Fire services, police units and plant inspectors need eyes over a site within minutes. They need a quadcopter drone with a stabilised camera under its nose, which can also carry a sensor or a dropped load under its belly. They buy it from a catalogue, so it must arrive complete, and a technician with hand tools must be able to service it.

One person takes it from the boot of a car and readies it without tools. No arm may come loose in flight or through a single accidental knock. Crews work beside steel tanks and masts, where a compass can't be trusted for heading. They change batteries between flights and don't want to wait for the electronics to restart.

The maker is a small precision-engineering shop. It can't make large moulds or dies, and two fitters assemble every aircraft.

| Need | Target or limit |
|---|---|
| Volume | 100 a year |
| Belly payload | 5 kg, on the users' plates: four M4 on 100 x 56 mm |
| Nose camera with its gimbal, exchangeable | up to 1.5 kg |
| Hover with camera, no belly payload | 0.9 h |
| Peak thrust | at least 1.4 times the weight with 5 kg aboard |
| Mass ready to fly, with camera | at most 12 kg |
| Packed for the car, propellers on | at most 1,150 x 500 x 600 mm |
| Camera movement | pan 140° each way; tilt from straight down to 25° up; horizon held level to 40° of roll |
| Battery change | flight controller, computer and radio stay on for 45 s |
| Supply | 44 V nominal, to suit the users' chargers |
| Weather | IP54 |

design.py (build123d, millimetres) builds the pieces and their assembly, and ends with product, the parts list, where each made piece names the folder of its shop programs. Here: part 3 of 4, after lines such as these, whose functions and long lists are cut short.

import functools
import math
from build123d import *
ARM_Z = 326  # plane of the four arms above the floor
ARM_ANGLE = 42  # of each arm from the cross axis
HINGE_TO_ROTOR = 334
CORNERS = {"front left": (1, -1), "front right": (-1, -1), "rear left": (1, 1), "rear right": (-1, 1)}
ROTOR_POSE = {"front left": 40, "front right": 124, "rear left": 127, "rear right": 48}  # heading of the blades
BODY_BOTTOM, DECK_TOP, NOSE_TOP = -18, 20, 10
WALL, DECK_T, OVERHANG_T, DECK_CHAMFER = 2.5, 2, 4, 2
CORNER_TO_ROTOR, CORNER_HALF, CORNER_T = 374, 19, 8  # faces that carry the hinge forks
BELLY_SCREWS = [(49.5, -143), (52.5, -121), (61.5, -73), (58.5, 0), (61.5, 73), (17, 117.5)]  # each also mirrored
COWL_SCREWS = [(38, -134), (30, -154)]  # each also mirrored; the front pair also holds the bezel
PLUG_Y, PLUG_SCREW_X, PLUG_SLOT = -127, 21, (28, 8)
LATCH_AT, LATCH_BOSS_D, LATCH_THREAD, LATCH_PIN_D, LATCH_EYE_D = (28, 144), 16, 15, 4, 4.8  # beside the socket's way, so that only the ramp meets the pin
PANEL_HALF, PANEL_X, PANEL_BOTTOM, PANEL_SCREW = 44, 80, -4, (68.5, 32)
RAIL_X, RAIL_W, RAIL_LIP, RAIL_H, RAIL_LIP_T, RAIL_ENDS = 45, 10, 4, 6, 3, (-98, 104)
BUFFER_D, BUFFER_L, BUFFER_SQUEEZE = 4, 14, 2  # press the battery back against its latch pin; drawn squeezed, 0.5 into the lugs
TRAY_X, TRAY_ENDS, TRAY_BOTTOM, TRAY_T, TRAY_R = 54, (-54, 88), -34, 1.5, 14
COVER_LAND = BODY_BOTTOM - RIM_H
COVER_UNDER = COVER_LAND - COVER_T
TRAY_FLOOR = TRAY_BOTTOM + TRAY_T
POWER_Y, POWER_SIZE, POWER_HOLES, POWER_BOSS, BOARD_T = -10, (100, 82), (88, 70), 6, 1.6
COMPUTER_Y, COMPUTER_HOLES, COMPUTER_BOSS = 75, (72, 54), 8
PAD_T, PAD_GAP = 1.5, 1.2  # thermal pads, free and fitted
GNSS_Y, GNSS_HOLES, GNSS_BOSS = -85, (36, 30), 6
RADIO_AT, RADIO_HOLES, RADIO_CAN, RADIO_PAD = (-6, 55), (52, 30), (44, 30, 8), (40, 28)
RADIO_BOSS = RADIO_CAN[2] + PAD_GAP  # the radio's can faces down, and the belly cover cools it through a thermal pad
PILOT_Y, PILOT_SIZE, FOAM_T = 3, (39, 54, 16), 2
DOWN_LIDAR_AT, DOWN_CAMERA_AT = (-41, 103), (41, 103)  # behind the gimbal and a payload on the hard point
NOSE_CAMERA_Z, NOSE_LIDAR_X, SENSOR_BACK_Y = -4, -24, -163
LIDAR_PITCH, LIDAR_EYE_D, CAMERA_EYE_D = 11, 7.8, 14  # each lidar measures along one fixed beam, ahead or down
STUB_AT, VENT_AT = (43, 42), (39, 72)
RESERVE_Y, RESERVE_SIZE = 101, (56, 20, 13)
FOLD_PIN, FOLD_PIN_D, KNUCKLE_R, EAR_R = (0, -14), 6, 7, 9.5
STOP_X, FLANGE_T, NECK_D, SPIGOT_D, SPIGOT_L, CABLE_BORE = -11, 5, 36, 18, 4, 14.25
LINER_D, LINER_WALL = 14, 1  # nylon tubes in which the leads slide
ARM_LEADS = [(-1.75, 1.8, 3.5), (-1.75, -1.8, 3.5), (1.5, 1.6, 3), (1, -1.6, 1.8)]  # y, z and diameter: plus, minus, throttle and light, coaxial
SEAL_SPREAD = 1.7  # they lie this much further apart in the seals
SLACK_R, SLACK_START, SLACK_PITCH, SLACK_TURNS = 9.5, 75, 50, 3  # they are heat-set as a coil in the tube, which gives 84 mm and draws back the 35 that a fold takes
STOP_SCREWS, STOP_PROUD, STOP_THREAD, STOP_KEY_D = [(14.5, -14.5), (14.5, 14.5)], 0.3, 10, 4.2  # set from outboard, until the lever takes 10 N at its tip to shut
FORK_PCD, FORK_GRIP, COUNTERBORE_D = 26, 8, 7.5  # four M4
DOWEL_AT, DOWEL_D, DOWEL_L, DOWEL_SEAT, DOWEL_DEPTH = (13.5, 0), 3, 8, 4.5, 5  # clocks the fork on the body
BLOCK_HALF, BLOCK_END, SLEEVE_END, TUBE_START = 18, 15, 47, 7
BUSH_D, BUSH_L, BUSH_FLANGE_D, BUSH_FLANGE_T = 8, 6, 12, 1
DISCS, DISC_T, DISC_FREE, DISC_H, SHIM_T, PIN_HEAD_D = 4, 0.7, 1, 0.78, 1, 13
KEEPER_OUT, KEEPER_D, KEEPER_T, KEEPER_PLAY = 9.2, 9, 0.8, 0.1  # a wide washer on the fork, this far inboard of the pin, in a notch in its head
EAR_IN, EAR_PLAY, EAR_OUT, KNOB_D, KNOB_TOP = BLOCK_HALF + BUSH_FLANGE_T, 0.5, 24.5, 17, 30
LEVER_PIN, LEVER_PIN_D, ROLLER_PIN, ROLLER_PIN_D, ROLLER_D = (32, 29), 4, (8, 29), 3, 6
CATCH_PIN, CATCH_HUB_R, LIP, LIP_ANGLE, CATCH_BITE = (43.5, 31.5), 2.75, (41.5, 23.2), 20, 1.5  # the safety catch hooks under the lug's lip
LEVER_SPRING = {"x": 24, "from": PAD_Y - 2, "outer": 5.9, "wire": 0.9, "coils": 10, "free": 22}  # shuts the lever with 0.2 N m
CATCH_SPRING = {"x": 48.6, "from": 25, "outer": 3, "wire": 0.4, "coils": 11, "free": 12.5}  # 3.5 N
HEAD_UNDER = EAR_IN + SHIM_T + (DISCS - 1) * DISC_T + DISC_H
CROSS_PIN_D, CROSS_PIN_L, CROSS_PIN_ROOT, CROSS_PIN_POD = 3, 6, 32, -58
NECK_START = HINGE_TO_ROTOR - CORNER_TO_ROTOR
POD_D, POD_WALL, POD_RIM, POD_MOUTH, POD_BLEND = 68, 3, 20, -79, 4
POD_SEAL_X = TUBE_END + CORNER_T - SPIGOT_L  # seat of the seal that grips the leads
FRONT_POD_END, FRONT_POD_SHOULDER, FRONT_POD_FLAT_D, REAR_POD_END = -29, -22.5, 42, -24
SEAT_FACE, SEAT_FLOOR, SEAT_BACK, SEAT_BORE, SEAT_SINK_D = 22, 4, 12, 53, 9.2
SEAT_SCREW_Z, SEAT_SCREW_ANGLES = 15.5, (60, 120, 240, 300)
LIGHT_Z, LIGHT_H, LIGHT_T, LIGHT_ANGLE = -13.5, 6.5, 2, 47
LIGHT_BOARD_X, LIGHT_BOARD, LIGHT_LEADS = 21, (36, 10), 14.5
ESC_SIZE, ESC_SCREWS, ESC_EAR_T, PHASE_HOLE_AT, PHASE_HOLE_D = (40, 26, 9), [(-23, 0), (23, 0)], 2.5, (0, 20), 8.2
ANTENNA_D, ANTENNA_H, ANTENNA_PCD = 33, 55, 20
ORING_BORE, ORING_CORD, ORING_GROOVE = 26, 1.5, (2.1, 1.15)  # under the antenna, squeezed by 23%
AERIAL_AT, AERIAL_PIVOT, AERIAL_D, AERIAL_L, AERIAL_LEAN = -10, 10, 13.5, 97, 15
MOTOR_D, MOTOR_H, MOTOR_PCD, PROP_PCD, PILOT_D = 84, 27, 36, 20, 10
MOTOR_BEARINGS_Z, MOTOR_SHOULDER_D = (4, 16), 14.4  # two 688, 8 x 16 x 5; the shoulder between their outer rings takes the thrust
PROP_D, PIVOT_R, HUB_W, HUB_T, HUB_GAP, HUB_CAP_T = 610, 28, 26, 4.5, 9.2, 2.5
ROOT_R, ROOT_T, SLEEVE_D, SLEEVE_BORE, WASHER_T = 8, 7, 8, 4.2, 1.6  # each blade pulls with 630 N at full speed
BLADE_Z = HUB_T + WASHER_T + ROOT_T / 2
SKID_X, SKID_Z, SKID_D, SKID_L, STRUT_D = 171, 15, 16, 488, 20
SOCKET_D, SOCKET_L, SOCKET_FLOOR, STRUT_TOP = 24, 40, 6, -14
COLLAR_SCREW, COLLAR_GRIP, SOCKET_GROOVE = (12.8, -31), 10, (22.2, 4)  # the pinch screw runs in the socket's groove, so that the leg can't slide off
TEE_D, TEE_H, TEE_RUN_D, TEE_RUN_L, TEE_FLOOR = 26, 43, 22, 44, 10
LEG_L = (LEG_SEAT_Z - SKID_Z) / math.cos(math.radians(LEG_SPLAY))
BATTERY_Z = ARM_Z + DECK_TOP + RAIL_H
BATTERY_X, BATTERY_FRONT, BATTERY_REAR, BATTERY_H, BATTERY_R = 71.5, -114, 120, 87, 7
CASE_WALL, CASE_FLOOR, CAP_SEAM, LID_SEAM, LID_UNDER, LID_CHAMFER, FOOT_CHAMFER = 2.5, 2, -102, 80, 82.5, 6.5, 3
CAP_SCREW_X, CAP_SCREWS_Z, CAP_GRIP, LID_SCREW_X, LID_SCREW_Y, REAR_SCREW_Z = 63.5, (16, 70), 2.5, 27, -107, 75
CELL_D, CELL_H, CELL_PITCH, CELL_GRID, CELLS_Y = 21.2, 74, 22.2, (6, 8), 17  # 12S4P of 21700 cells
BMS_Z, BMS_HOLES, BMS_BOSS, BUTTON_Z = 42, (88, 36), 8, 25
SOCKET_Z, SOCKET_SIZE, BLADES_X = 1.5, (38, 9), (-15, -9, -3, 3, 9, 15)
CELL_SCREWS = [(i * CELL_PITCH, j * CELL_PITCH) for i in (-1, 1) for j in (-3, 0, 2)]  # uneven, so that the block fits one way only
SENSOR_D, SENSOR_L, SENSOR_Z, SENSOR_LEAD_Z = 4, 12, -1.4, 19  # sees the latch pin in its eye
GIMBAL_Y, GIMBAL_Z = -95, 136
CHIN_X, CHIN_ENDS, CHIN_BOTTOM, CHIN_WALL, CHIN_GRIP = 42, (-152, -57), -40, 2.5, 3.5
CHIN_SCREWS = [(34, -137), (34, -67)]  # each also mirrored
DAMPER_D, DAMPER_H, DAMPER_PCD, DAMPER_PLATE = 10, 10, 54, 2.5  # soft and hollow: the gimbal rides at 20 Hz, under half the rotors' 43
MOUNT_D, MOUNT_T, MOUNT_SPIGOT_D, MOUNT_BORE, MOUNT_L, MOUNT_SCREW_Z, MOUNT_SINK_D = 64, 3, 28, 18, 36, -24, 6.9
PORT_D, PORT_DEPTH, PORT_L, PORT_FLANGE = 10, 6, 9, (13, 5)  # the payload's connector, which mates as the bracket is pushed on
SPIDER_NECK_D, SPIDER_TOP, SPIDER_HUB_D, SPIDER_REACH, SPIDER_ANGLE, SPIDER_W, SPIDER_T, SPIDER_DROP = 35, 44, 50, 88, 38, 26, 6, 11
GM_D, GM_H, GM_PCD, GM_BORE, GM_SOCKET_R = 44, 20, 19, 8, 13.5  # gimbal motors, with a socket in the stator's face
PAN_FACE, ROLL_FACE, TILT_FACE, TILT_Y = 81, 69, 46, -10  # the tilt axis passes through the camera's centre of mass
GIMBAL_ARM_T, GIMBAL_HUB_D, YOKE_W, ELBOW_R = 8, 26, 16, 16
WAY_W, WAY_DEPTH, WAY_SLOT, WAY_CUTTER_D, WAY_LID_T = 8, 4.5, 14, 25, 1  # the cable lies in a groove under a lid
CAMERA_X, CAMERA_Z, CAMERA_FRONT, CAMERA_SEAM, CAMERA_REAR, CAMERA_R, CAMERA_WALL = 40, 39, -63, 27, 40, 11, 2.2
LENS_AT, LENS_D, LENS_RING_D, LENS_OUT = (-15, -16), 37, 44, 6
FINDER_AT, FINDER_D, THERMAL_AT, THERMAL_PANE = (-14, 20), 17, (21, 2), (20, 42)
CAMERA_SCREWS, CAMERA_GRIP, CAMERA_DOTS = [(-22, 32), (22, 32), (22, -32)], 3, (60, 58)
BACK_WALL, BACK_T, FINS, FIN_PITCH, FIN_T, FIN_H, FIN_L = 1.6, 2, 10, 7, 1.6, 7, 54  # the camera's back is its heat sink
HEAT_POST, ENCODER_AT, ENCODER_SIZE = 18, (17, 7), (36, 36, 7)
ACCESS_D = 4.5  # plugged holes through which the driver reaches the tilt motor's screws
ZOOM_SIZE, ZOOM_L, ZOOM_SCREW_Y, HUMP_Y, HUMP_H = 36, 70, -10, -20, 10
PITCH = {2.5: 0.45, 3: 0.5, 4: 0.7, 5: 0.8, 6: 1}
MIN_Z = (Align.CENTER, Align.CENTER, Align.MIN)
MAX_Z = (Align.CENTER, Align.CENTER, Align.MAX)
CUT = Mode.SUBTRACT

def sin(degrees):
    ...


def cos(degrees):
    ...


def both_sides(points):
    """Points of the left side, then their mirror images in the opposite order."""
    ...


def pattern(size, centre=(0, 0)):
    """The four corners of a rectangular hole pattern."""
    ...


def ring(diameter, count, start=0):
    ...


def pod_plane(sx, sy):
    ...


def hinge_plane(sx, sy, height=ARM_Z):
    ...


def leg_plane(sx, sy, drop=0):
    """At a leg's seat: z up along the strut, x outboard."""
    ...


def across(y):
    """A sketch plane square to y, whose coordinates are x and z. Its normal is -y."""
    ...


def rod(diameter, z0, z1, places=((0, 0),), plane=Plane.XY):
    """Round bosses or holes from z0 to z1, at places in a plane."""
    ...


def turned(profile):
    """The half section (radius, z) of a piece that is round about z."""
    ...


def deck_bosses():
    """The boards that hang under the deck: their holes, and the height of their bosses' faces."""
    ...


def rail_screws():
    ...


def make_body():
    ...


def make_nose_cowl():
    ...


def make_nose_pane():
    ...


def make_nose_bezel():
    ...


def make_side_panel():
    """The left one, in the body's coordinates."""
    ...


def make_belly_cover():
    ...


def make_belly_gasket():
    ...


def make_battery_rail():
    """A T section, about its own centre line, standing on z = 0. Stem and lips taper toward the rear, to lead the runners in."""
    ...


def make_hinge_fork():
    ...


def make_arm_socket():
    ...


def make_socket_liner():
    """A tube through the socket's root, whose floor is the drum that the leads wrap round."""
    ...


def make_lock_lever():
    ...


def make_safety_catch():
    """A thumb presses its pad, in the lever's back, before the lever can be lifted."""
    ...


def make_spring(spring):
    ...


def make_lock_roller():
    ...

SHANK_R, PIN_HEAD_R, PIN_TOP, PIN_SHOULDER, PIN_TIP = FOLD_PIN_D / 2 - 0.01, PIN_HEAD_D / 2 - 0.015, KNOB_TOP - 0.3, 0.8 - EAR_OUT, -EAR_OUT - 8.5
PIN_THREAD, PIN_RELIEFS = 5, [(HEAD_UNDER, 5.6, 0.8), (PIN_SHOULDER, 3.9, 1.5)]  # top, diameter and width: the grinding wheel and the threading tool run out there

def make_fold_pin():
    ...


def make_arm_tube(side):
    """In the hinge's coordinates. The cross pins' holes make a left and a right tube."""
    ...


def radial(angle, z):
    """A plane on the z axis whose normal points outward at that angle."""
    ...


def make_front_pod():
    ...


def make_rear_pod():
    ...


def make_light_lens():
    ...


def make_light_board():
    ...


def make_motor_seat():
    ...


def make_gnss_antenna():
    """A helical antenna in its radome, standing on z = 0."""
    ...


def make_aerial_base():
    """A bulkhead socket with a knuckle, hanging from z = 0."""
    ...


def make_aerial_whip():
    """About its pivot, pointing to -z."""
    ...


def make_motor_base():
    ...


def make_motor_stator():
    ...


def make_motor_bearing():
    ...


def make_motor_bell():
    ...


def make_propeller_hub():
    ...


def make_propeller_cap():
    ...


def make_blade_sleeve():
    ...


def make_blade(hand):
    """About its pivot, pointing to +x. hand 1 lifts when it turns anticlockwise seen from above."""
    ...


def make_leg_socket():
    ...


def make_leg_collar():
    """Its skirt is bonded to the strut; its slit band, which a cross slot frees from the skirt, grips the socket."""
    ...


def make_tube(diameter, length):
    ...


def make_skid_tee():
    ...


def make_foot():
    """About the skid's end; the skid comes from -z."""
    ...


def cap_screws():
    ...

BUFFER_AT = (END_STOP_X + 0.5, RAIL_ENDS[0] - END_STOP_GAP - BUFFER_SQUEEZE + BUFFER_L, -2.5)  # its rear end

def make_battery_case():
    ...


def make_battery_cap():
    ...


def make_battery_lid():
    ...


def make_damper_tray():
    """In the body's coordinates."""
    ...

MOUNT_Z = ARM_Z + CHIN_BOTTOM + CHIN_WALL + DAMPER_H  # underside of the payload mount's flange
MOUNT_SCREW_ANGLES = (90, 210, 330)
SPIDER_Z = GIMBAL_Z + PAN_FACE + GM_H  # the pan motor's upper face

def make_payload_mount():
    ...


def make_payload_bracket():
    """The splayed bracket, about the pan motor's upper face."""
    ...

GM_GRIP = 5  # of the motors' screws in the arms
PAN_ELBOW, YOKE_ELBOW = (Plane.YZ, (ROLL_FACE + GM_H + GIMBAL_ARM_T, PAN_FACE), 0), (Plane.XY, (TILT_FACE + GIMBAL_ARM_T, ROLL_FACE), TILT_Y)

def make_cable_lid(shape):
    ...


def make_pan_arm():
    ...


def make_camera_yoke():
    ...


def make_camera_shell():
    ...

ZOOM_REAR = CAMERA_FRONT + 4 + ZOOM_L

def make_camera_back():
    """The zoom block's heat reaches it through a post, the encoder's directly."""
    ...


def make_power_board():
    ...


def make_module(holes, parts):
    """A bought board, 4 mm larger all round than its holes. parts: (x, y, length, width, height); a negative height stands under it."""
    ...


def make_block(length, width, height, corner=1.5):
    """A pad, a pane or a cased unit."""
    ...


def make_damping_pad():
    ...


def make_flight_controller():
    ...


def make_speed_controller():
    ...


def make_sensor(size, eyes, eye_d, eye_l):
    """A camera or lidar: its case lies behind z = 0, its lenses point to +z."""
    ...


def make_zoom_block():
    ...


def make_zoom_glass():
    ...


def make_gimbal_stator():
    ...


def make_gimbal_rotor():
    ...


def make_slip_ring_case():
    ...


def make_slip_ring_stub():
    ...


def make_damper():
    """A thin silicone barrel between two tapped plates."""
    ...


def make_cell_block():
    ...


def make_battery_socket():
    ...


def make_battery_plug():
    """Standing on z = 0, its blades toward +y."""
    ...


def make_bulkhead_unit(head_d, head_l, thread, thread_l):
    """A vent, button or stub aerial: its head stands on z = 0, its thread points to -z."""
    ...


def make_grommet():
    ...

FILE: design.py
def make_cable_seal():
    """Its flange lies under z = 0; its stem is squeezed by the bore and grips the leads."""
    stem, length = SPIGOT_D / 2 + 0.45, CORNER_T - SPIGOT_L - 0.2
    with BuildPart() as seal:
        revolve(turned([(0, -1.5), (stem + 1, -1.5), (stem + 1, 0), (stem, 0), (stem, length - 0.8), (stem - 0.8, length), (0, length)]), Axis.Z)
        for y, z, diameter in ARM_LEADS:
            add(rod(diameter, -2, length, [(SEAL_SPREAD * y, SEAL_SPREAD * z)]), mode=CUT)
    return seal.part


def make_blanking_plug():
    with BuildPart() as plug:
        revolve(turned([(0, 1), (3, 1), (3.25, 0), (ACCESS_D / 2 + 0.25, 0), (ACCESS_D / 2 + 0.25, -CAMERA_WALL), (ACCESS_D / 2 - 0.4, -CAMERA_WALL - 0.8), (0, -CAMERA_WALL - 0.8)]), Axis.Z)
    return plug.part


def port_nose(play):
    """The keyed section of the payload's connector."""
    with BuildSketch() as nose:
        Circle(PORT_D / 2 + play)
        with Locations((0, PORT_D / 2 + play)):
            Rectangle(PORT_D, 2, mode=CUT)
    return nose.sketch


def make_payload_socket():
    with BuildPart() as socket:
        Cylinder(MOUNT_BORE / 2 - 0.05, PORT_L, align=MIN_Z)
        extrude(port_nose(0.2), amount=PORT_DEPTH + 0.5, mode=CUT)
    return socket.part


def make_payload_plug():
    diameter, height = PORT_FLANGE
    with BuildPart() as plug:
        extrude(port_nose(0), amount=PORT_DEPTH)
        chamfer(plug.edges().group_by(Axis.Z)[-1], 0.6)
        add(rod(diameter, -height, 0) + rod(GM_BORE - 0.2, -height - 6, -height))
    return plug.part


# ---------------------------------------------------------------- standard parts
CAP_HEADS = {2.5: (4.5, 2), 3: (5.5, 2.5), 4: (7, 3), 6: (10, 5)}  # ISO 4762: head, key
BUTTON_HEADS = {2.5: (4.7, 1.4, 1.5), 3: (5.7, 1.65, 2), 4: (7.6, 2.2, 2.5)}  # ISO 7380: head, height, key
SUNK_HEADS = {3: (6.72, 2), 4: (8.96, 2.5)}  # ISO 10642: head, key


def screw(head, thread, length, key):
    """head: its half section from the shank to the top."""
    top = head[-1][1]
    with BuildPart() as part:
        revolve(turned([(0, -length), (thread * 0.38, -length), (thread / 2, thread * 0.12 - length), *head, (0, top)]), Axis.Z)
        with BuildSketch(Plane.XY.offset(top)):
            RegularPolygon(key / 2, 6, major_radius=False)
        extrude(amount=-0.55 * (top - head[0][1]), mode=CUT)
    return part.part


def make_cap_screw(thread, length):
    head, key = CAP_HEADS[thread]
    return screw([(thread / 2, 0), (head / 2, 0), (head / 2, 0.9 * thread), (0.45 * head, thread)], thread, length, key)


def make_button_screw(thread, length):
    head, height, key = BUTTON_HEADS[thread]
    return screw([(thread / 2, 0), (head / 2, 0), (head / 2, 0.15 * height), (0.4 * head, 0.65 * height), (0.22 * head, height)], thread, length, key)


def make_sunk_screw(thread, length):
    head, key = SUNK_HEADS[thread]
    return screw([(thread / 2, (thread - head) / 2), (head / 2, 0)], thread, length, key)


def make_set_screw(thread, length):
    with BuildPart() as part:
        Cylinder(thread / 2, length, align=MAX_Z)
        chamfer(part.edges().group_by(Axis.Z)[0], 0.12 * thread)
        with BuildSketch():
            RegularPolygon(thread / 4, 6, major_radius=False)
        extrude(amount=-thread / 2, mode=CUT)
    return part.part


def make_tapping_screw(length):
    with BuildPart() as part:
        revolve(turned([(0, -length), (0.3, -length), (1.45, 2.3 - length), (1.45, 0), (2.75, 0), (2.75, 1.4), (1.8, 2.4), (0, 2.4)]), Axis.Z)
        with Locations((0, 0, 2.4)):
            Box(2.8, 0.7, 2.6, mode=CUT)
            Box(0.7, 2.8, 2.6, mode=CUT)
    return part.part


def make_nut(thread, flats, height):
    with BuildPart() as nut:
        with BuildSketch():
            RegularPolygon(flats / 2, 6, major_radius=False)
            Circle(thread / 2, mode=CUT)
        extrude(amount=height)
    return nut.part


def make_lock_nut(thread, flats, hexagon, height):
    """ISO 10511."""
    with BuildPart() as nut:
        add(make_nut(thread, flats, hexagon))
        revolve(turned([(thread / 2, hexagon), (0.47 * flats, hexagon), (0.4 * flats, height), (thread / 2, height)]), Axis.Z)
    return nut.part


def make_o_ring():
    with BuildPart() as o_ring:
        Torus((ORING_BORE + ORING_CORD) / 2, ORING_CORD / 2)
    return o_ring.part


def make_ring(bore, outside, height):
    """A washer, sleeve, insert or bearing ring, standing on z = 0."""
    with BuildPart() as part:
        Cylinder(outside / 2, height, align=MIN_Z)
        Hole(bore / 2)
    return part.part


def make_insert():
    with BuildPart() as insert:
        Cylinder(2.5, 6, align=MAX_Z)
        Hole(2)
    return insert.part


def make_dowel(diameter, length):
    with BuildPart() as dowel:
        Cylinder(diameter / 2, length, align=MIN_Z)
        chamfer(dowel.edges().filter_by(GeomType.CIRCLE), 0.3)
    return dowel.part


def make_spring_pin():
    with BuildPart() as pin:
        Cylinder(CROSS_PIN_D / 2, CROSS_PIN_L, align=MIN_Z)
        chamfer(pin.edges().filter_by(GeomType.CIRCLE), 0.3)
        Hole(CROSS_PIN_D / 2 - 0.6)
        Box(0.36, CROSS_PIN_D, CROSS_PIN_L, align=(Align.CENTER, Align.MAX, Align.MIN), mode=CUT)
    return pin.part


def make_wave_washer():
    """Three waves, at the working height between blade and cap."""
    thick = 0.15
    wave = (HUB_GAP - WASHER_T - ROOT_T - thick) / 2
    rims = [Edge.make_spline([(radius * cos(a), radius * sin(a), wave + wave * cos(3 * a)) for a in range(0, 360, 10)], periodic=True) for radius in (4.3, 7.5)]
    with BuildPart() as washer:
        extrude(Face.make_surface_from_curves(*rims), amount=thick, dir=(0, 0, 1))
    return washer.part


def make_disc_spring():
    """Unloaded: its outer edge on z = 0, its inner edge below."""
    with BuildPart() as disc:
        revolve(turned([(3.1, -DISC_FREE), (6.25, -DISC_T), (6.25, 0), (3.1, DISC_T - DISC_FREE)]), Axis.Z)
    return disc.part


def make_liner(diameter, length):
    return make_ring(diameter - 2 * LINER_WALL, diameter, length)


def make_bush():
    with BuildPart() as bush:
        revolve(turned([(FOLD_PIN_D / 2, BUSH_FLANGE_T - BUSH_L), (BUSH_D / 2 - 0.3, BUSH_FLANGE_T - BUSH_L), (BUSH_D / 2, BUSH_FLANGE_T - BUSH_L + 0.5), (BUSH_D / 2, 0), (BUSH_FLANGE_D / 2, 0),
                        (BUSH_FLANGE_D / 2, BUSH_FLANGE_T), (FOLD_PIN_D / 2 + 0.3, BUSH_FLANGE_T), (FOLD_PIN_D / 2, BUSH_FLANGE_T - 0.3)]), Axis.Z)
    return bush.part


def make_latch_body():
    """Index plunger M8 x 1."""
    with BuildPart() as body:
        add(make_nut(4.06, 10, 5))
        add(rod(8, -LATCH_THREAD, 0))
        chamfer(body.edges().group_by(Axis.Z)[0], 0.6)
        Hole(2.03)
    return body.part


def make_latch_pin():
    with BuildPart() as pin:
        with BuildSketch(Plane.XZ):
            with BuildLine():
                neck = Spline((5.6, 5.3), (8.5, 14.7), tangents=((-0.1, 1), (1, 0.9)))
                rim = ThreePointArc(neck @ 1, (9, 16.4), (8.4, 18.2))
                crown = Spline(rim @ 1, (0, 22.3), tangents=((-0.6, 0.5), (-1, 0)))
                Polyline(crown @ 1, (0, -LATCH_THREAD - 4), (1.7, -LATCH_THREAD - 4), (LATCH_PIN_D / 2, -LATCH_THREAD - 3.7), (LATCH_PIN_D / 2, 5.3), neck @ 0)
            make_face()
        revolve(axis=Axis.Z)
    return pin.part


# ---------------------------------------------------------------- assembly
def facing(point, way, x_dir=None):
    """The place of a piece whose z axis points that way."""
    return Plane(point, x_dir=x_dir, z_dir=way).location


def heads(places, z, way, base=Location()):
    """Screws at places on the height z, their heads up (1) or down (-1)."""
    return [base * facing((x, y, z), (0, 0, way)) for x, y in places]


def copies(piece, *numbers):
    """Names of copies; a range stands for several."""
    return [f"{piece}-{n}" for group in numbers for n in (group if isinstance(group, range) else [group])]


def share(piece, k, count=1):
    """The copies of the k-th set, counted from 0."""
    return copies(piece, range(k * count + 1, (k + 1) * count + 1))


def put(names, way=None, travel=40, **more):
    return {"put": names, **({"from": list(way), "travel": travel} if way else {}), **more}


def tapped_holes(thread, places, z0, z1):
    return [{"male": False, "d": thread, "pitch": PITCH[thread], "from": [x, y, z0], "to": [x, y, z1]} for x, y in places]


def stud(thread, pitch, z0, z1):
    return [{"male": True, "d": thread, "pitch": pitch, "from": [0, 0, z0], "to": [0, 0, z1]}]


def cable(diameter, finish, *runs):
    """runs: a body, the place of its coordinates, and the points that the cable passes there."""
    stops = [(body, (place * Pos(point)).position) for body, place, points in runs for point in points]
    legs = [(b[1] - a[1]) * (b[1] - a[1]).length for a, b in zip(stops, stops[1:])]  # the longer leg sets the direction
    ways = [way.normalized() for way in (legs[0], *(a + b for a, b in zip(legs, legs[1:])), legs[-1])]
    return {"d": diameter, "finish": finish, "through": [[body, list(point), list(way)] for (body, point), way in zip(stops, ways)]}

def through_arm(shape, aside, to_socket=False):
    """A lead's way from a rotor's shaft, along an arm's groove, into the next stator's shaft or socket."""
    plane, (a, b), end = shape
    depth = (WAY_LID_T + WAY_DEPTH) / 2
    u, v, corner, bend = a - depth, b - depth, ELBOW_R - depth, 5.5 if to_socket else 10
    end += GM_SOCKET_R if to_socket else 0
    points = [(-2, v + 10), (0.9, v + 2.9), (8, v), (u - corner, v), (u - 0.29 * corner, v - 0.29 * corner), (u, v - corner), (u, end + bend), (u - 0.29 * bend, end + 0.29 * bend), (u - bend, end)]
    return [plane.from_local_coords((*point, aside)) for point in points]


def coiled(y, z):
    """A lead's way from the drum to the pod, in the hinge's coordinates."""
    start = math.degrees(math.atan2(z, y))
    turns = [(SLACK_START + SLACK_PITCH * k / 4, SLACK_R * cos(start + 90 * k), SLACK_R * sin(start + 90 * k)) for k in range(4 * SLACK_TURNS + 1)]
    return [(2, y, z), (SLEEVE_END - 3, y, z), *turns, (HINGE_TO_ROTOR + POD_MOUTH, y, z)]


def service_loop(start, end, turn, z, radius=7.5):
    """A lead from the belly cover to the body, with a hairpin that turns at that y."""
    way, middle = math.copysign(radius, turn - start[1]), (start[0] + end[0]) / 2
    side = math.copysign(radius, end[0] - start[0])
    return [start, (start[0], start[1] + 1.5 * way, z), (middle - side, turn - way, z), (middle, turn, z), (middle + side, turn - way, z), (end[0], end[1] + 1.5 * way, z), end]


UP, DOWN, FORE, AFT, PORT, STARBOARD = (0, 0, 1), (0, 0, -1), (0, -1, 0), (0, 1, 0), (1, 0, 0), (-1, 0, 0)

if __name__ == "__main__":
    signs, flip = list(CORNERS.values()), Rot(180, 0, 0)
    body, battery, gimbal = Pos(0, 0, ARM_Z), Pos(0, 0, BATTERY_Z), Pos(0, GIMBAL_Y, GIMBAL_Z)
    hinges = [hinge_plane(*s).location for s in signs]
    pods = [pod_plane(*s).location for s in signs]
    legs = [leg_plane(*s).location for s in signs]
    motors = [pod * Pos(0, 0, SEAT_FACE) for pod in pods]
    hubs = [facing((motor * Pos(0, 0, MOTOR_H)).position, (0, 0, sy), (cos(a), sin(a), 0)) for motor, (sx, sy), a in zip(motors, signs, ROTOR_POSE.values())]
    pivots = [hub * Rot(0, 0, a) * Pos(PIVOT_R, 0, HUB_T) for hub in hubs for a in (0, 180)]
    blades = [pivot * Pos(0, 0, BLADE_Z - HUB_T) * (flip if k < 4 else Location()) for k, pivot in enumerate(pivots)]
    fold_pins, lever_pins, rollers, catch_pins = ([hinge * Pos(at) for hinge in hinges] for at in (FOLD_PIN, LEVER_PIN, ROLLER_PIN, CATCH_PIN))
    lever_springs, catch_springs = ([hinge * facing((spring["x"], spring["from"], 0), AFT) for hinge in hinges] for spring in (LEVER_SPRING, CATCH_SPRING))
    seals = [(hinge * Plane.YZ.offset(NECK_START - CORNER_T).location, pod * facing((POD_SEAL_X, 0, 0), STARBOARD, AFT)) for hinge, pod in zip(hinges, pods)]
    aerials = [pod * Pos(AERIAL_AT, 0, REAR_POD_END) for pod in pods[2:]]
    whips = [aerial * Pos(0, 0, -AERIAL_PIVOT) * Rot(0, AERIAL_LEAN, 0) for aerial in aerials]
    latch = body * Pos(*LATCH_AT, DECK_TOP - LATCH_THREAD) * flip
    mount, bracket, lens_face = Pos(0, GIMBAL_Y, MOUNT_Z), Pos(0, GIMBAL_Y, SPIDER_Z), gimbal * across(CAMERA_FRONT).location
    port = mount * Pos(0, 0, -MOUNT_L)
    tilt_axis, roll_motor = gimbal * Pos(0, TILT_Y, 0), (0, ROLL_FACE + GM_H, 0)
    stators = [bracket * facing((0, 0, 0), DOWN, FORE), gimbal * facing(roll_motor, FORE, DOWN), tilt_axis * facing((TILT_FACE, 0, 0), STARBOARD, FORE)]
    rotors = [stators[0], gimbal * facing(roll_motor, FORE, STARBOARD), stators[2]]
    power, computer, gnss = (body * Pos(0, y, face) * flip for y, (places, face) in zip((POWER_Y, COMPUTER_Y, GNSS_Y), deck_bosses()))
    bms = battery * facing((0, BATTERY_FRONT + CASE_WALL + 1 + BMS_BOSS, BMS_Z), AFT, PORT)
    radio, nose = body * Pos(*RADIO_AT, TRAY_FLOOR + RADIO_BOSS), body * across(SENSOR_BACK_Y).location
    nose_ceiling, cap_top, damper_places = NOSE_TOP - DECK_T, HUB_T + HUB_GAP + HUB_CAP_T, ring(DAMPER_PCD, 4)
    sunk = 0.1  # a countersunk head lies this far under the face

    fork, socket, lever, roller, fold_pin = make_hinge_fork(), make_arm_socket(), make_lock_lever(), make_lock_roller(), make_fold_pin()
    left_tube, right_tube, front_pod, rear_pod = make_arm_tube(1), make_arm_tube(-1), make_front_pod(), make_rear_pod()
    lens, light_board, seat, controller = make_light_lens(), make_light_board(), make_motor_seat(), make_speed_controller()
    motor_base, stator, bearing, bell = make_motor_base(), make_motor_stator(), make_motor_bearing(), make_motor_bell()
    hub_base, hub_cap, blade_ccw, blade_cw = make_propeller_hub(), make_propeller_cap(), make_blade(1), make_blade(-1)
    antenna, aerial_base, whip, panel, rail = make_gnss_antenna(), make_aerial_base(), make_aerial_whip(), make_side_panel(), make_battery_rail()
    leg_socket, collar, tee, foot = make_leg_socket(), make_leg_collar(), make_skid_tee(), make_foot()
    strut, skid = make_tube(STRUT_D, LEG_L + STRUT_TOP - TEE_FLOOR), make_tube(SKID_D, SKID_L)
    gimbal_stator, gimbal_rotor, damper = make_gimbal_stator(), make_gimbal_rotor(), make_damper()
    pilot_camera, lidar = make_sensor((19, 19, 14), [0], CAMERA_EYE_D, 8), make_sensor((22, 13, 12), [-LIDAR_PITCH / 2, LIDAR_PITCH / 2], LIDAR_EYE_D, 2.5)
    bush, catch, tapping = make_bush(), make_safety_catch(), make_tapping_screw(9.5)
    lever_spring, catch_spring, fork_dowel, buffer = make_spring(LEVER_SPRING), make_spring(CATCH_SPRING), make_dowel(DOWEL_D, DOWEL_L), make_dowel(BUFFER_D, BUFFER_L - BUFFER_SQUEEZE + 0.5)
    cross_pin, lever_pin, roller_pin = make_spring_pin(), make_dowel(LEVER_PIN_D, 16), make_dowel(ROLLER_PIN_D, 16)
    sleeve, washer, wave_washer = make_blade_sleeve(), make_ring(8.4, 16, WASHER_T), make_wave_washer()
    fork_liner, socket_liner, phase_liner = make_liner(LINER_D, 32), make_socket_liner(), make_liner(8, 8)
    shim, disc_spring, stop_screw, long_tapping = make_ring(6.05, 12, SHIM_T), make_disc_spring(), make_set_screw(4, 8), make_tapping_screw(13)
    cable_seal, o_ring, blanking_plug = make_cable_seal(), make_o_ring(), make_blanking_plug()
    lock_nut, pin_nut, pin_washer = make_lock_nut(3, 5.5, 2.4, 4), make_lock_nut(PIN_THREAD, 8, 4.7, 6.2), make_ring(5.3, 10, 1)
    m6_nut, esc_pad, keeper = make_nut(6, 10, 3), make_block(38, 16, PAD_T), make_ring(3.2, KEEPER_D, KEEPER_T)
    m25x8, m3x25, m4x16, m6x16 = make_cap_screw(2.5, 8), make_cap_screw(3, 25), make_cap_screw(4, 16), make_cap_screw(6, 16)
    button6, button8, button20, pivot_screw = (make_button_screw(*size) for size in ((3, 6), (3, 8), (3, 20), (4, 16)))
    sunk_m3x6, sunk_m3x8, sunk_m3x10, sunk_m4x10 = make_sunk_screw(3, 6), make_sunk_screw(3, 8), make_sunk_screw(3, 10), make_sunk_screw(4, 10)

    assembly = Compound(children=[
        body * make_body(),  # Body-1
        body * make_nose_cowl(),  # Nose cowl-1
        body * make_nose_bezel(),  # Nose bezel-1
        body * make_nose_pane(),  # Nose pane-1
        *[body * Rot(0, 0, a) * panel for a in (0, 180)],  # Side panel
        body * make_belly_cover(),  # Belly cover-1
        body * Pos(0, 0, COVER_LAND) * make_belly_gasket(),  # Belly gasket-1
        *[body * Pos(x, 0, DECK_TOP) * rail for x in (RAIL_X, -RAIL_X)],  # Battery rail
        latch * make_latch_body(),  # Latch body-1
        latch * make_latch_pin(),  # Latch pin-1
        body * Pos(0, PLUG_Y, NOSE_TOP) * make_battery_plug(),  # Battery plug-1
        power * make_power_board(),  # Power board-1
        computer * make_module(COMPUTER_HOLES, [(0, 0, 70, 45, PAD_GAP - COMPUTER_BOSS), (-14, 0, 42, 22, 3), (24, 0, 14, 16, 9), (0, 26, 50, 6, 5)]),  # Computer-1
        body * Pos(0, COMPUTER_Y, DECK_TOP - DECK_T - PAD_T) * make_block(60, 40, PAD_T),  # Computer pad-1
        gnss * make_module(GNSS_HOLES, [(0, 0, 24, 22, 3.5), (0, 15, 22, 6, 5), (0, -15, 22, 6, 5)]),  # GNSS receiver-1
        radio * make_module(RADIO_HOLES, [(0, 0, *RADIO_CAN[:2], -RADIO_CAN[2])]),  # Radio-1
        body * Pos(*RADIO_AT, TRAY_FLOOR) * make_block(*RADIO_PAD, PAD_T),  # Radio pad-1
        body * Pos(0, PILOT_Y, TRAY_FLOOR) * make_damping_pad(),  # Damping pad-1
        body * Pos(0, PILOT_Y, TRAY_FLOOR + FOAM_T) * make_flight_controller(),  # Flight controller-1
        body * Pos(0, RESERVE_Y, COVER_LAND) * make_block(*RESERVE_SIZE),  # Hold-up pack-1
        *[place * pilot_camera for place in (nose * Pos(0, NOSE_CAMERA_Z), body * Pos(*DOWN_CAMERA_AT, COVER_LAND) * flip)],  # Piloting camera
        *[place * lidar for place in (nose * Pos(NOSE_LIDAR_X, NOSE_CAMERA_Z), body * Pos(*DOWN_LIDAR_AT, COVER_LAND) * flip)],  # Lidar
        body * Pos(*STUB_AT, TRAY_BOTTOM) * flip * make_bulkhead_unit(11, 18, 6, 8),  # Stub aerial-1
        body * Pos(*VENT_AT, TRAY_BOTTOM) * flip * make_bulkhead_unit(11, 5, 6, 7),  # Pressure vent-1
        body * Pos(0, GIMBAL_Y, COVER_UNDER) * make_grommet(),  # Grommet-1
        *[place * m6_nut for place in [aerial * Pos(0, 0, POD_WALL) for aerial in aerials] + heads([STUB_AT, VENT_AT], TRAY_FLOOR, 1, body)],  # Bulkhead nut
        *[place * sunk_m3x10 for place in heads(rail_screws(), DECK_TOP + RAIL_H - 2 * sunk, 1, body)],  # Rail screw
        *[place * long_tapping for place in heads(pattern([2 * v for v in PANEL_SCREW]), DECK_TOP, 1, body)],  # Panel screw
        *[place * button6 for place in heads(both_sides([(PLUG_SCREW_X, PLUG_Y)]), nose_ceiling, -1, body)],  # Plug screw
        *[place * button6 for place in heads(both_sides(COWL_SCREWS[:1]), nose_ceiling, -1, body)],  # Cowl screw
        *[place * button8 for place in heads(both_sides(COWL_SCREWS[1:]), nose_ceiling - 2, -1, body)],  # Bezel screw
        *[place * button6 for places, face in deck_bosses() for place in heads(places, face - BOARD_T, -1, body)],  # Board screw
        *[place * button6 for place in heads(pattern(RADIO_HOLES), BOARD_T, 1, radio)],  # Radio screw
        *[place * button8 for place in heads(both_sides(BELLY_SCREWS), COVER_UNDER, -1, body)],  # Belly screw

        *[hinge * fork for hinge in hinges],  # Hinge fork
        *[hinge * Plane.YZ.location * Pos(y, z, NECK_START + FORK_GRIP) * m4x16 for hinge in hinges for y, z in ring(FORK_PCD, 4, 45)],  # Fork screw
        *[hinge * facing((STOP_X - 0.2, 0, 0), STARBOARD) * fork_liner for hinge in hinges],  # Fork liner
        *[hinge * facing((NECK_START + DOWEL_L / 2, *DOWEL_AT), STARBOARD) * fork_dowel for hinge in hinges],  # Fork dowel
        *[place * cable_seal for pair in seals for place in pair],  # Cable seal
        *[hinge * socket for hinge in hinges],  # Arm socket
        *[hinge * socket_liner for hinge in hinges],  # Socket liner
        *[hinge * Plane.YZ.location * Pos(y, z, STOP_X + 8) * stop_screw for hinge in hinges for y, z in STOP_SCREWS],  # Stop screw
        *[pin * turn * Pos(0, 0, BLOCK_HALF) * bush for pin in fold_pins for turn in (Location(), flip)],  # Hinge bush
        *[pin * Pos(0, 0, EAR_IN) * shim for pin in fold_pins],  # Hinge shim
        *[pin * Pos(0, 0, HEAD_UNDER - k * DISC_T) * disc_spring for pin in fold_pins for k in range(DISCS)],  # Disc spring
        *[pin * fold_pin for pin in fold_pins],  # Fold pin
        *[pin * flip * Pos(0, 0, EAR_OUT) * pin_washer for pin in fold_pins],  # Pin washer
        *[pin * flip * Pos(0, 0, EAR_OUT + 1) * pin_nut for pin in fold_pins],  # Pin nut
        *[pin * Pos(-KEEPER_OUT, 0, EAR_OUT) * keeper for pin in fold_pins],  # Pin keeper
        *[pin * Pos(-KEEPER_OUT, 0, EAR_OUT + KEEPER_T) * button6 for pin in fold_pins],  # Keeper screw
        *[hinge * lever for hinge in hinges],  # Lock lever
        *[pin * Pos(0, 0, -8) * lever_pin for pin in lever_pins],  # Lever pin
        *[place * lever_spring for place in lever_springs],  # Lever spring
        *[pin * roller for pin in rollers],  # Lock roller
        *[pin * Pos(0, 0, -8) * roller_pin for pin in rollers],  # Roller pin
        *[hinge * catch for hinge in hinges],  # Safety catch
        *[pin * Pos(0, 0, -8) * roller_pin for pin in catch_pins],  # Catch pin
        *[place * catch_spring for place in catch_springs],  # Catch spring
        *[hinge * left_tube for hinge in hinges[::2]],  # Left arm tube
        *[hinge * right_tube for hinge in hinges[1::2]],  # Right arm tube
        *[place * cross_pin for hinge, pod in zip(hinges, pods) for place in (hinge * facing((CROSS_PIN_ROOT, 0.5 - BLOCK_HALF, 0), AFT), pod * Pos(CROSS_PIN_POD, 0, 12))],  # Cross pin
        *[pod * front_pod for pod in pods[:2]],  # Front pod
        *[pod * rear_pod for pod in pods[2:]],  # Rear pod
        *[pod * Pos(0, 0, LIGHT_Z) * lens for pod in pods],  # Light lens
        *[pod * Plane.YZ.offset(LIGHT_BOARD_X).location * Pos(0, LIGHT_Z) * light_board for pod in pods],  # Light board
        *[pod * Pos(0, 0, FRONT_POD_END) * flip * antenna for pod in pods[:2]],  # GNSS antenna
        *[pod * Pos(0, 0, FRONT_POD_END + ORING_GROOVE[1] / 2) * o_ring for pod in pods[:2]],  # Antenna seal
        *[place * m25x8 for pod in pods[:2] for place in heads(ring(ANTENNA_PCD, 3, 60), FRONT_POD_END + POD_WALL, 1, pod)],  # Antenna screw
        *[aerial * aerial_base for aerial in aerials],  # Aerial base
        *[place * whip for place in whips],  # Aerial whip
        *[pod * seat for pod in pods],  # Motor seat
        *[pod * radial(a, SEAT_SCREW_Z).offset(POD_D / 2 - sunk).location * sunk_m3x8 for pod in pods for a in SEAT_SCREW_ANGLES],  # Seat screw
        *[place * sunk_m4x10 for pod in pods for place in heads(ring(MOTOR_PCD, 4, 45), SEAT_FACE - SEAT_FLOOR + sunk, -1, pod)],  # Motor screw
        *[pod * Pos(*PHASE_HOLE_AT, SEAT_FACE - SEAT_FLOOR - 1) * phase_liner for pod in pods],  # Phase liner
        *[pod * Pos(0, 0, SEAT_FACE - SEAT_FLOOR) * flip * esc_pad for pod in pods],  # Controller pad
        *[pod * Pos(0, 0, SEAT_FACE - SEAT_FLOOR - PAD_GAP) * flip * controller for pod in pods],  # Speed controller
        *[place * button6 for pod in pods for place in heads(ESC_SCREWS, SEAT_FACE - SEAT_FLOOR - ESC_EAR_T, -1, pod)],  # Ear screw
        *[motor * motor_base for motor in motors],  # Motor base
        *[motor * stator for motor in motors],  # Motor stator
        *[motor * Pos(0, 0, z) * bearing for motor in motors for z in MOTOR_BEARINGS_Z],  # Motor bearing
        *[hub * Pos(0, 0, -MOTOR_H) * bell for hub in hubs],  # Motor bell
        *[hub * hub_base for hub in hubs],  # Propeller hub
        *[hub * Pos(0, 0, HUB_T + HUB_GAP) * hub_cap for hub in hubs],  # Propeller cap
        *[place * button20 for hub in hubs for place in heads(ring(PROP_PCD, 4, 45), cap_top, 1, hub)],  # Hub screw
        *[pivot * sleeve for pivot in pivots],  # Blade sleeve
        *[pivot * washer for pivot in pivots],  # Blade washer
        *[pivot * Pos(0, 0, WASHER_T + ROOT_T) * wave_washer for pivot in pivots],  # Wave washer
        *[pivot * Pos(0, 0, cap_top - HUB_T) * pivot_screw for pivot in pivots],  # Pivot screw
        *[place * blade_cw for place in blades[:2] + blades[6:]],  # Clockwise blade
        *[place * blade_ccw for place in blades[2:6]],  # Anticlockwise blade

        *[leg * leg_socket for leg in legs],  # Leg socket
        *[leg * Pos(0, 0, -SOCKET_FLOOR) * flip * m6x16 for leg in legs],  # Leg screw
        *[leg * collar for leg in legs],  # Leg collar
        *[leg * facing((COLLAR_SCREW[0], -COLLAR_GRIP, COLLAR_SCREW[1]), FORE) * m3x25 for leg in legs],  # Collar screw
        *[leg * facing((COLLAR_SCREW[0], COLLAR_GRIP, COLLAR_SCREW[1]), AFT, UP) * lock_nut for leg in legs],  # Collar nut
        *[leg * Pos(0, 0, TEE_FLOOR - LEG_L) * strut for leg in legs],  # Strut
        *[leg * Pos(0, 0, -LEG_L) * tee for leg in legs],  # Skid tee
        *[facing((x, -SKID_L / 2, SKID_Z), AFT) * skid for x in (SKID_X, -SKID_X)],  # Skid
        *[facing((sx * SKID_X, sy * SKID_L / 2, SKID_Z), (0, sy, 0)) * foot for sx, sy in signs],  # Foot

        battery * make_battery_case(),  # Battery case-1
        battery * make_battery_cap(),  # Battery cap-1
        battery * make_battery_lid(),  # Battery lid-1
        battery * Pos(0, CELLS_Y, CASE_FLOOR) * make_cell_block(),  # Cell block-1
        *[place * button8 for place in heads(CELL_SCREWS, 0, -1, battery * Pos(0, CELLS_Y))],  # Cell screw
        bms * make_module(BMS_HOLES, [(-14, 0, 48, 30, 6), (26, 0, 20, 14, 3)]),  # Battery manager-1
        battery * Pos(0, BATTERY_FRONT, SOCKET_Z) * make_battery_socket(),  # Battery socket-1
        battery * facing((0, BATTERY_REAR, BUTTON_Z), AFT) * make_bulkhead_unit(15, 3, 12, 12),  # Power button-1
        battery * facing((0, BATTERY_REAR - CASE_WALL, BUTTON_Z), FORE) * make_nut(12, 18, 6),  # Button nut-1
        *[battery * facing((side * BUFFER_AT[0], *BUFFER_AT[1:]), FORE) * buffer for side in (1, -1)],  # Battery buffer
        battery * Pos(*LATCH_AT, SENSOR_Z) * make_dowel(SENSOR_D, SENSOR_L),  # Latch sensor-1
        *[place * tapping for place in heads(pattern(BMS_HOLES), BOARD_T, 1, bms)],  # Manager screw
        *[place * tapping for place in heads(cap_screws(), CAP_GRIP, 1, battery * across(CAP_SEAM).location)],  # Cap screw
        *[place * tapping for place in heads(both_sides([(LID_SCREW_X, LID_SCREW_Y)]), LID_SEAM + 2.5, 1, battery)],  # Lid screw
        *[place * tapping for place in heads(both_sides([(LID_SCREW_X, REAR_SCREW_Z)]), 0, -1, battery * across(BATTERY_REAR).location)],  # Lid screw

        body * make_damper_tray(),  # Damper tray-1
        *[place * button8 for place in heads(both_sides(CHIN_SCREWS), COVER_UNDER - CHIN_GRIP, -1, body)],  # Tray screw
        *[place * damper for place in heads(damper_places, -DAMPER_H, 1, mount)],  # Damper
        *[place * button6 for place in heads(damper_places, -DAMPER_H - CHIN_WALL, -1, mount)],  # Damper screw
        *[place * sunk_m3x6 for place in heads(damper_places, MOUNT_T - sunk, 1, mount)],  # Mount screw
        mount * make_payload_mount(),  # Payload mount-1
        port * make_payload_socket(),  # Payload socket-1
        port * make_payload_plug(),  # Payload plug-1
        bracket * make_payload_bracket(),  # Payload bracket-1
        *[mount * radial(a, MOUNT_SCREW_Z).offset(SPIDER_NECK_D / 2 - sunk).location * sunk_m3x8 for a in MOUNT_SCREW_ANGLES],  # Bracket screw
        *[place * gimbal_stator for place in stators],  # Gimbal stator
        *[place * gimbal_rotor for place in rotors],  # Gimbal rotor
        *[place * m25x8 for motor, grip in zip(stators, (4, GM_GRIP, GM_GRIP)) for place in heads(ring(GM_PCD, 3), -grip, -1, motor)],  # Stator screw
        *[place * m25x8 for motor, grip in zip(rotors, (GM_GRIP, GM_GRIP, 3)) for place in heads(ring(GM_PCD, 3), GM_H + grip, 1, motor)],  # Rotor screw
        stators[0] * make_slip_ring_case(),  # Slip ring case-1
        stators[0] * make_slip_ring_stub(),  # Slip ring stub-1
        gimbal * make_pan_arm(),  # Pan arm-1
        gimbal * make_cable_lid(PAN_ELBOW),  # Pan lid-1
        gimbal * make_cable_lid(YOKE_ELBOW),  # Yoke lid-1
        gimbal * make_camera_yoke(),  # Camera yoke-1
        tilt_axis * facing((-TILT_FACE, 0, 0), STARBOARD) * make_ring(7, 13, 5),  # Trunnion bearing outer ring-1
        tilt_axis * facing((-TILT_FACE, 0, 0), STARBOARD) * make_ring(4, 6.9, 5),  # Trunnion bearing inner ring-1
        tilt_axis * facing((-TILT_FACE, 0, 0), STARBOARD) * make_insert(),  # Trunnion insert-1
        tilt_axis * facing((-TILT_FACE - 5, 0, 0), STARBOARD) * make_cap_screw(4, 10),  # Trunnion screw-1
        gimbal * make_camera_shell(),  # Camera shell-1
        gimbal * make_camera_back(),  # Camera back-1
        *[place * blanking_plug for place in heads(ring(GM_PCD, 3, 60), -CAMERA_X, -1, tilt_axis * Plane.YZ.location)],  # Blanking plug
        *[place * tapping for place in heads(CAMERA_SCREWS, -CAMERA_GRIP, -1, gimbal * across(CAMERA_SEAM).location)],  # Camera screw
        lens_face * Pos(LENS_AT) * make_zoom_block(),  # Zoom block-1
        lens_face * Pos(*LENS_AT, LENS_OUT - 3) * make_zoom_glass(),  # Zoom glass-1
        gimbal * Pos(LENS_AT[0], ZOOM_SCREW_Y, -CAMERA_Z) * flip * make_button_screw(2.5, 8),  # Zoom screw-1
        lens_face * Pos(*FINDER_AT, -4) * make_sensor((24, 20, 34), [0], FINDER_D, 4.5),  # Rangefinder-1
        lens_face * Pos(*THERMAL_AT, -CAMERA_WALL) * make_sensor((21, 21, 22), [0], 14, 1.1),  # Thermal core-1
        lens_face * Pos(*THERMAL_AT, -1) * make_block(*THERMAL_PANE, 1, 4),  # Thermal window-1
        gimbal * facing((LENS_AT[0], ZOOM_REAR + PAD_GAP, LENS_AT[1]), FORE) * make_block(HEAT_POST, HEAT_POST, PAD_T),  # Zoom pad-1
        gimbal * facing((ENCODER_AT[0], CAMERA_REAR - BACK_T, ENCODER_AT[1]), FORE, PORT) * make_block(*ENCODER_SIZE),  # Video encoder-1
        gimbal * Pos(0, HUMP_Y, CAMERA_Z + HUMP_H - CAMERA_WALL) * flip * make_block(38, 50, 7),  # Gimbal controller-1
    ])

    # ------------------------------------------------------------ pieces
    ORANGE, BLACK, NYLON, CARBON = "#c4581f anodised", "#2e2e30 anodised", "#38383a plastic", "#262628 plastic"
    made = {
        ("aluminium 6061-T6", ORANGE): ["Body", "Nose cowl", "Belly cover"],
        ("aluminium 7075-T6", ORANGE): ["Hinge fork", "Lock lever", "Safety catch"],
        ("aluminium 7075-T6", BLACK): ["Arm socket"],
        ("aluminium 6061-T6", BLACK): ["Motor seat", "Propeller hub", "Propeller cap", "Leg socket", "Payload mount", "Pan arm", "Camera yoke", "Camera back"],
        ("stainless steel 420", "stainless steel"): ["Fold pin", "Lock roller"],  # hardened and ground
        ("stainless steel 303", "stainless steel"): ["Blade sleeve"],
        ("stainless steel 304", "stainless steel"): ["Lever spring", "Catch spring"],
        ("PA12", NYLON): ["Nose bezel", "Side panel", "Front pod", "Rear pod", "Leg collar", "Skid tee", "Battery case", "Battery cap", "Battery lid", "Damper tray", "Payload bracket",
                          "Socket liner", "Pan lid", "Yoke lid", "Camera shell"],  # the battery's three shells take the flame-retardant grade
        ("acetal (POM)", "black plastic"): ["Battery rail"],
        ("acrylic", "#ffffff plastic"): ["Light lens"],  # opal
        ("acrylic", "#17181c plastic"): ["Nose pane"],  # black to the eye, clear to the lidar's infrared
        ("rubber EPDM", "#303032 rubber"): ["Foot"],
        ("foam", "black foam"): ["Belly gasket", "Damping pad"],  # closed-cell EPDM sponge
        ("FR4", "green"): ["Power board", "Light board"],
    }
    standard = {
        "ISO4762 M2.5x8": ["Antenna screw", "Stator screw", "Rotor screw"], "ISO4762 M3x25": ["Collar screw"], "ISO4762 M4x10": ["Trunnion screw"], "ISO4762 M4x16": ["Fork screw"],
        "ISO4762 M6x16": ["Leg screw"], "ISO7380 M2.5x8": ["Zoom screw"], "ISO7380 M3x6": ["Plug screw", "Cowl screw", "Board screw", "Radio screw", "Damper screw", "Ear screw", "Keeper screw"],
        "ISO7380 M3x8": ["Bezel screw", "Belly screw", "Tray screw", "Cell screw"], "ISO7380 M4x16": ["Pivot screw"], "ISO7380 M3x20": ["Hub screw"],
        "ISO10642 M3x6": ["Mount screw"], "ISO10642 M3x8": ["Seat screw", "Bracket screw"], "ISO10642 M3x10": ["Rail screw"], "ISO10642 M4x10": ["Motor screw"], "ISO4026 M4x8": ["Stop screw"],
        "TAPPING 2.9x13": ["Panel screw"], "TAPPING 2.9x9.5": ["Manager screw", "Cap screw", "Lid screw", "Camera screw"], "ISO7040 M5": ["Pin nut"], "ISO7089 M5": ["Pin washer"],
        "ISO10511 M3": ["Collar nut"], "ISO4035 M6x0.75": ["Bulkhead nut"], "ISO4035 M12x0.75": ["Button nut"], "INSERT M4x6": ["Trunnion insert"],
        "NYLON M8": ["Blade washer"], "ORING 26x1.5": ["Antenna seal"],
    }
    MOTOR = "brushless outrunner motor 7212, 130 KV, 44 V 25 A 1100 W, 18 A continuous, 36 slots 42 poles"
    GIMBAL_MOTOR = "hollow-shaft brushless gimbal motor 3508 with bearing pair, magnetic encoder and CAN driver, 24 V 0.75 A"
    AERIAL, LATCH_UNIT = "2.4 GHz swivel dipole aerial with friction knuckle", "index plunger M8x1, pin 4, travel 4, no rest position"
    SLIP_RING_UNIT, SMALL_DOWEL = "capsule slip ring 7.9 x 11.5, 10 circuits of 2 A, for Ethernet", "hardened dowel pin 3 m6 x 16, stainless, ISO 8734"
    ZOOM, TRUNNION = "20x zoom block camera, 12 V 4 W", "sealed ball bearing 624-2RS, 4 x 13 x 5"
    units = {  # name as sold, material, finish, grams, threads
        "Motor base": (MOTOR, "aluminium 7075", BLACK, 32, tapped_holes(4, ring(MOTOR_PCD, 4, 45), 0, 7)),
        "Motor stator": (MOTOR, "copper on silicon steel", "copper", 128),
        "Motor bearing": (MOTOR, "bearing steel", "steel", 4),
        "Motor bell": (MOTOR, "aluminium, steel and magnets", BLACK, 80, tapped_holes(3, ring(PROP_PCD, 4, 45), MOTOR_H, 21.6)),
        "Speed controller": ("brushless speed controller, 12S 50 V 40 A, DShot with telemetry, 100 V MOSFETs, potted, with mounting ears", "FR4", "#1d3a5c plastic", 22),
        "Controller pad": ("adhesive thermal pad 38 x 16 x 1.5", "silicone", "#8aa4b8 rubber", 2),
        "Computer pad": ("adhesive thermal pad 60 x 40 x 1.5", "silicone", "#8aa4b8 rubber", 8),
        "Radio pad": ("adhesive thermal pad 40 x 28 x 1.5", "silicone", "#8aa4b8 rubber", 4),
        "Clockwise blade": ("folding propeller blade 24 x 8, clockwise", "carbon fibre", CARBON, 24),
        "Anticlockwise blade": ("folding propeller blade 24 x 8, anticlockwise", "carbon fibre", CARBON, 24),
        "Left arm tube": ("rolled carbon tube 30 x 28 x 290, cut and drilled, left", "carbon fibre", CARBON, 41),
        "Right arm tube": ("rolled carbon tube 30 x 28 x 290, cut and drilled, right", "carbon fibre", CARBON, 41),
        "Strut": ("rolled carbon tube 20 x 18, cut to length", "carbon fibre", NYLON, 27),
        "Skid": ("rolled carbon tube 16 x 14, cut to length", "carbon fibre", NYLON, 36),
        "Hinge bush": ("flanged plain bush 6 x 8 x 6, flange 12, plastic", "filled pa6 with solid lubricant", "dark grey plastic", 0.28),
        "Cross pin": ("slotted spring pin ISO 8752 3 x 6, heavy duty, stainless", "stainless spring steel", "bright steel", 0.2),
        "Roller pin": (SMALL_DOWEL, "hardened stainless steel 420", "ground steel", 0.89),
        "Catch pin": (SMALL_DOWEL, "hardened stainless steel 420", "ground steel", 0.89),

        "Fork dowel": ("hardened dowel pin 3 m6 x 8, stainless, ISO 8734", "hardened stainless steel 420", "ground steel", 0.44),
        "Lever pin": ("hardened dowel pin 4 m6 x 16, stainless, ISO 8734", "hardened stainless steel 420", "ground steel", 1.58),
        "Wave washer": ("wave spring washer 15 x 8.6 x 0.15, 20 N", "stainless spring steel", "bright steel", 0.14),
        "Hinge shim": ("shim ring 6 x 12 x 1, stainless, DIN 988", "stainless steel", "bright steel", 0.66),
        "Pin keeper": ("wide washer 3.2 x 9 x 0.8, stainless, ISO 7093-1", "stainless steel", "bright steel", 0.35),
        "Disc spring": ("disc spring DIN 2093 A, 12.5 x 6.2 x 0.7, 660 N", "stainless spring steel", "bright steel", 0.51),
        "Fork liner": ("nylon cable bush, tube 14 x 12, cut to 32", "PA12", "black plastic", 1.3),
        "Phase liner": ("nylon cable bush, tube 8 x 6, cut to 8", "PA12", "black plastic", 0.2),
        "Cable seal": ("slit rubber grommet for an 18 mm bore, four leads of 1.8 to 3.5", "rubber EPDM", "black rubber", 1.6),
        "Blanking plug": ("rubber blanking plug for a 4.5 mm hole", "rubber EPDM", "black rubber", 0.1),
        "Payload socket": ("keyed blind-mate connector, 10 contacts of 30 V 3 A, sealed IP67, socket", "PBT and plated copper", "black plastic", 4),
        "Payload plug": ("keyed blind-mate connector, 10 contacts of 30 V 3 A, sealed IP67, plug", "PBT and plated copper", "black plastic", 3),
        "Slip ring case": (SLIP_RING_UNIT, "plastic and gold contacts", "black plastic", 1.2),
        "Slip ring stub": (SLIP_RING_UNIT, "plastic and gold contacts", "black plastic", 0.5),
        "Battery buffer": ("rubber cord 4, 70 Shore A, cut to 14", "rubber EPDM", "black rubber", 0.2),
        "Latch sensor": ("inductive proximity switch 4 x 12, range 2 mm, 5 V 0.05 W, IP67", "stainless steel", "stainless steel", 1),
        "Zoom pad": ("adhesive thermal pad 18 x 18 x 1.5", "silicone", "#8aa4b8 rubber", 1),
        "Latch body": (LATCH_UNIT, "stainless steel", "stainless steel", 6, stud(8, 1, -1, -LATCH_THREAD)),
        "Latch pin": (LATCH_UNIT, "hardened stainless pin with a pa6 knob", "black", 6),
        "GNSS antenna": ("helical multi-band GNSS antenna, SMA", "ASA radome", NYLON, 22, tapped_holes(2.5, ring(ANTENNA_PCD, 3, 60), 0, 6)),
        "Aerial base": (AERIAL, "brass and plastic", NYLON, 5, stud(6, 0.75, 0, 9)),
        "Aerial whip": (AERIAL, "plastic", NYLON, 10),
        "Stub aerial": ("2.4 GHz stub aerial for remote identification", "plastic", NYLON, 5, stud(6, 0.75, 0, -8)),
        "Pressure vent": ("membrane vent M6 x 0.75, IP67", "PA6", "black plastic", 1, stud(6, 0.75, 0, -7)),
        "Grommet": ("membrane grommet for an 8 mm hole, 2 mm panel, pierced for two cables", "rubber EPDM", "black rubber", 0.5),
        "Battery plug": ("floating blade battery connector, 6 blades and 4 signal contacts, 60 V 120 A, sealed IP67, plug", "PA6 and plated copper", "black plastic", 14, tapped_holes(3, both_sides([(PLUG_SCREW_X, 0)]), 0, 5)),
        "Battery socket": ("floating blade battery connector, 6 blades and 4 signal contacts, 60 V 120 A, sealed IP67, socket", "PA6 and plated copper", "black plastic", 9),
        "Cell block": ("lithium-ion cell block 12S4P of 35 A 21700 cells, 43 V 20 Ah, with thermistor, keyed plugs and threaded inserts", "lithium-ion cells", "#3f7f5a plastic", 3380,
                       tapped_holes(3, CELL_SCREWS, 0, 7)),
        "Battery manager": ("smart battery protection board 12S 120 A with balancer, fuel gauge, CAN, fuse and anti-spark MOSFET switch, coated", "FR4", "green", 50),
        "Power button": ("sealed push button 12 mm, IP67, 24 V 2 A", "aluminium", BLACK, 6, stud(12, 0.75, 0, -12)),
        "Hold-up pack": ("lithium polymer pack 3S 11.1 V 300 mAh with protection, thermistor, charger and 60 s cut-off", "lithium polymer", "#b8b8bc plastic", 28),
        "Computer": ("embedded AI computer module on its carrier, 12 V 15 W", "FR4", "#20422c plastic", 85),
        "Flight controller": ("flight controller with two supply inputs, two CAN ports, two inertial sensors and barometer, 5 V 2 W", "aluminium case", "#d9731a plastic", 40),
        "GNSS receiver": ("dual-antenna GNSS receiver, 5 V 1 W", "FR4", "green", 14),
        "Radio": ("2.4 GHz data and video radio, AES-128, 12 V 6 W", "FR4", "#a8acb0 plastic", 35),
        "Piloting camera": ("piloting camera 19 x 19, M12 lens, 5 V 1 W", "aluminium and glass", "#101012 plastic", 9),
        "Lidar": ("lidar range sensor, 5 V 0.5 W", "plastic and glass", "#101012 plastic", 6),
        "Damper": ("hollow silicone vibration damper 12 x 10 M3, two tapped plates, 4 N/mm", "silicone on steel plates", "#55585c rubber", 2,
                   tapped_holes(3, [(0, 0)], 0, DAMPER_PLATE) + tapped_holes(3, [(0, 0)], DAMPER_H, DAMPER_H - DAMPER_PLATE)),
        "Gimbal stator": (GIMBAL_MOTOR, "aluminium, copper and steel", BLACK, 42, tapped_holes(2.5, ring(GM_PCD, 3), 0, 6)),
        "Gimbal rotor": (GIMBAL_MOTOR, "aluminium, steel and magnets", BLACK, 28, tapped_holes(2.5, ring(GM_PCD, 3), GM_H, GM_H - 6)),
        "Trunnion bearing outer ring": (TRUNNION, "bearing steel", "steel", 2.3),
        "Trunnion bearing inner ring": (TRUNNION, "bearing steel", "steel", 0.9),
        "Zoom block": (ZOOM, "plastic and glass", "#101012 plastic", 105, [{"male": False, "d": 2.5, "pitch": 0.45, "from": [0, -ZOOM_SIZE / 2, CAMERA_FRONT - ZOOM_SCREW_Y],
                                                                        "to": [0, 4 - ZOOM_SIZE / 2, CAMERA_FRONT - ZOOM_SCREW_Y]}]),
        "Zoom glass": (ZOOM, "glass", "#123a52 plastic", 4),
        "Rangefinder": ("laser rangefinder module, 5 V 1 W", "aluminium and glass", "#101012 plastic", 18),
        "Thermal core": ("thermal camera core 640 x 512, 5 V 1 W", "aluminium and germanium", "#101012 plastic", 22),
        "Thermal window": ("germanium window 20 x 42 x 1, carbon coated", "germanium", "#26262a plastic", 4),
        "Video encoder": ("video encoder module on an aluminium heat spreader, 12 V 3 W", "FR4", "green", 18),
        "Gimbal controller": ("gimbal controller with inertial sensor and converters to 12 V and 5 V, 24 V 1.5 W", "FR4", "green", 13),
    }
    pieces = {name: {"folder": name.lower().replace(" ", "_"), "material": material, "finish": finish} for (material, finish), names in made.items() for name in names}
    pieces |= {name: {"bought": size, **({"finish": "blackened steel"} if "screw" in name else {})} for size, names in standard.items() for name in names}
    for name in pieces:
        if name.endswith(("screw", "nut", "Pin washer")):
            pieces[name]["material"] = "stainless steel 304"
    pieces |= {name: dict(zip(("bought", "material", "finish", "grams", "threads"), row)) for name, row in units.items()}
    pieces["Fold pin"]["threads"] = stud(PIN_THREAD, PITCH[PIN_THREAD], PIN_TIP, PIN_SHOULDER - PIN_RELIEFS[1][2])
    for name in ("Cross pin", "Wave washer", "Disc spring"):
        pieces[name]["flexible"] = True

    # ------------------------------------------------------------ arms, locks and rotors, corner by corner
    bodies, joins, joints, stops, springs, drives, cables, arm_steps, rotor_steps = {"frame": ["Body-1"]}, [], [], [], [], [], [], [], []
    stowed = {corner: (sx * sy * ARM_ANGLE - ROTOR_POSE[corner]) % 180 + (10 * sx if sy < 0 else 0) for corner, (sx, sy) in CORNERS.items()}  # blades along the arm, clear of the struts
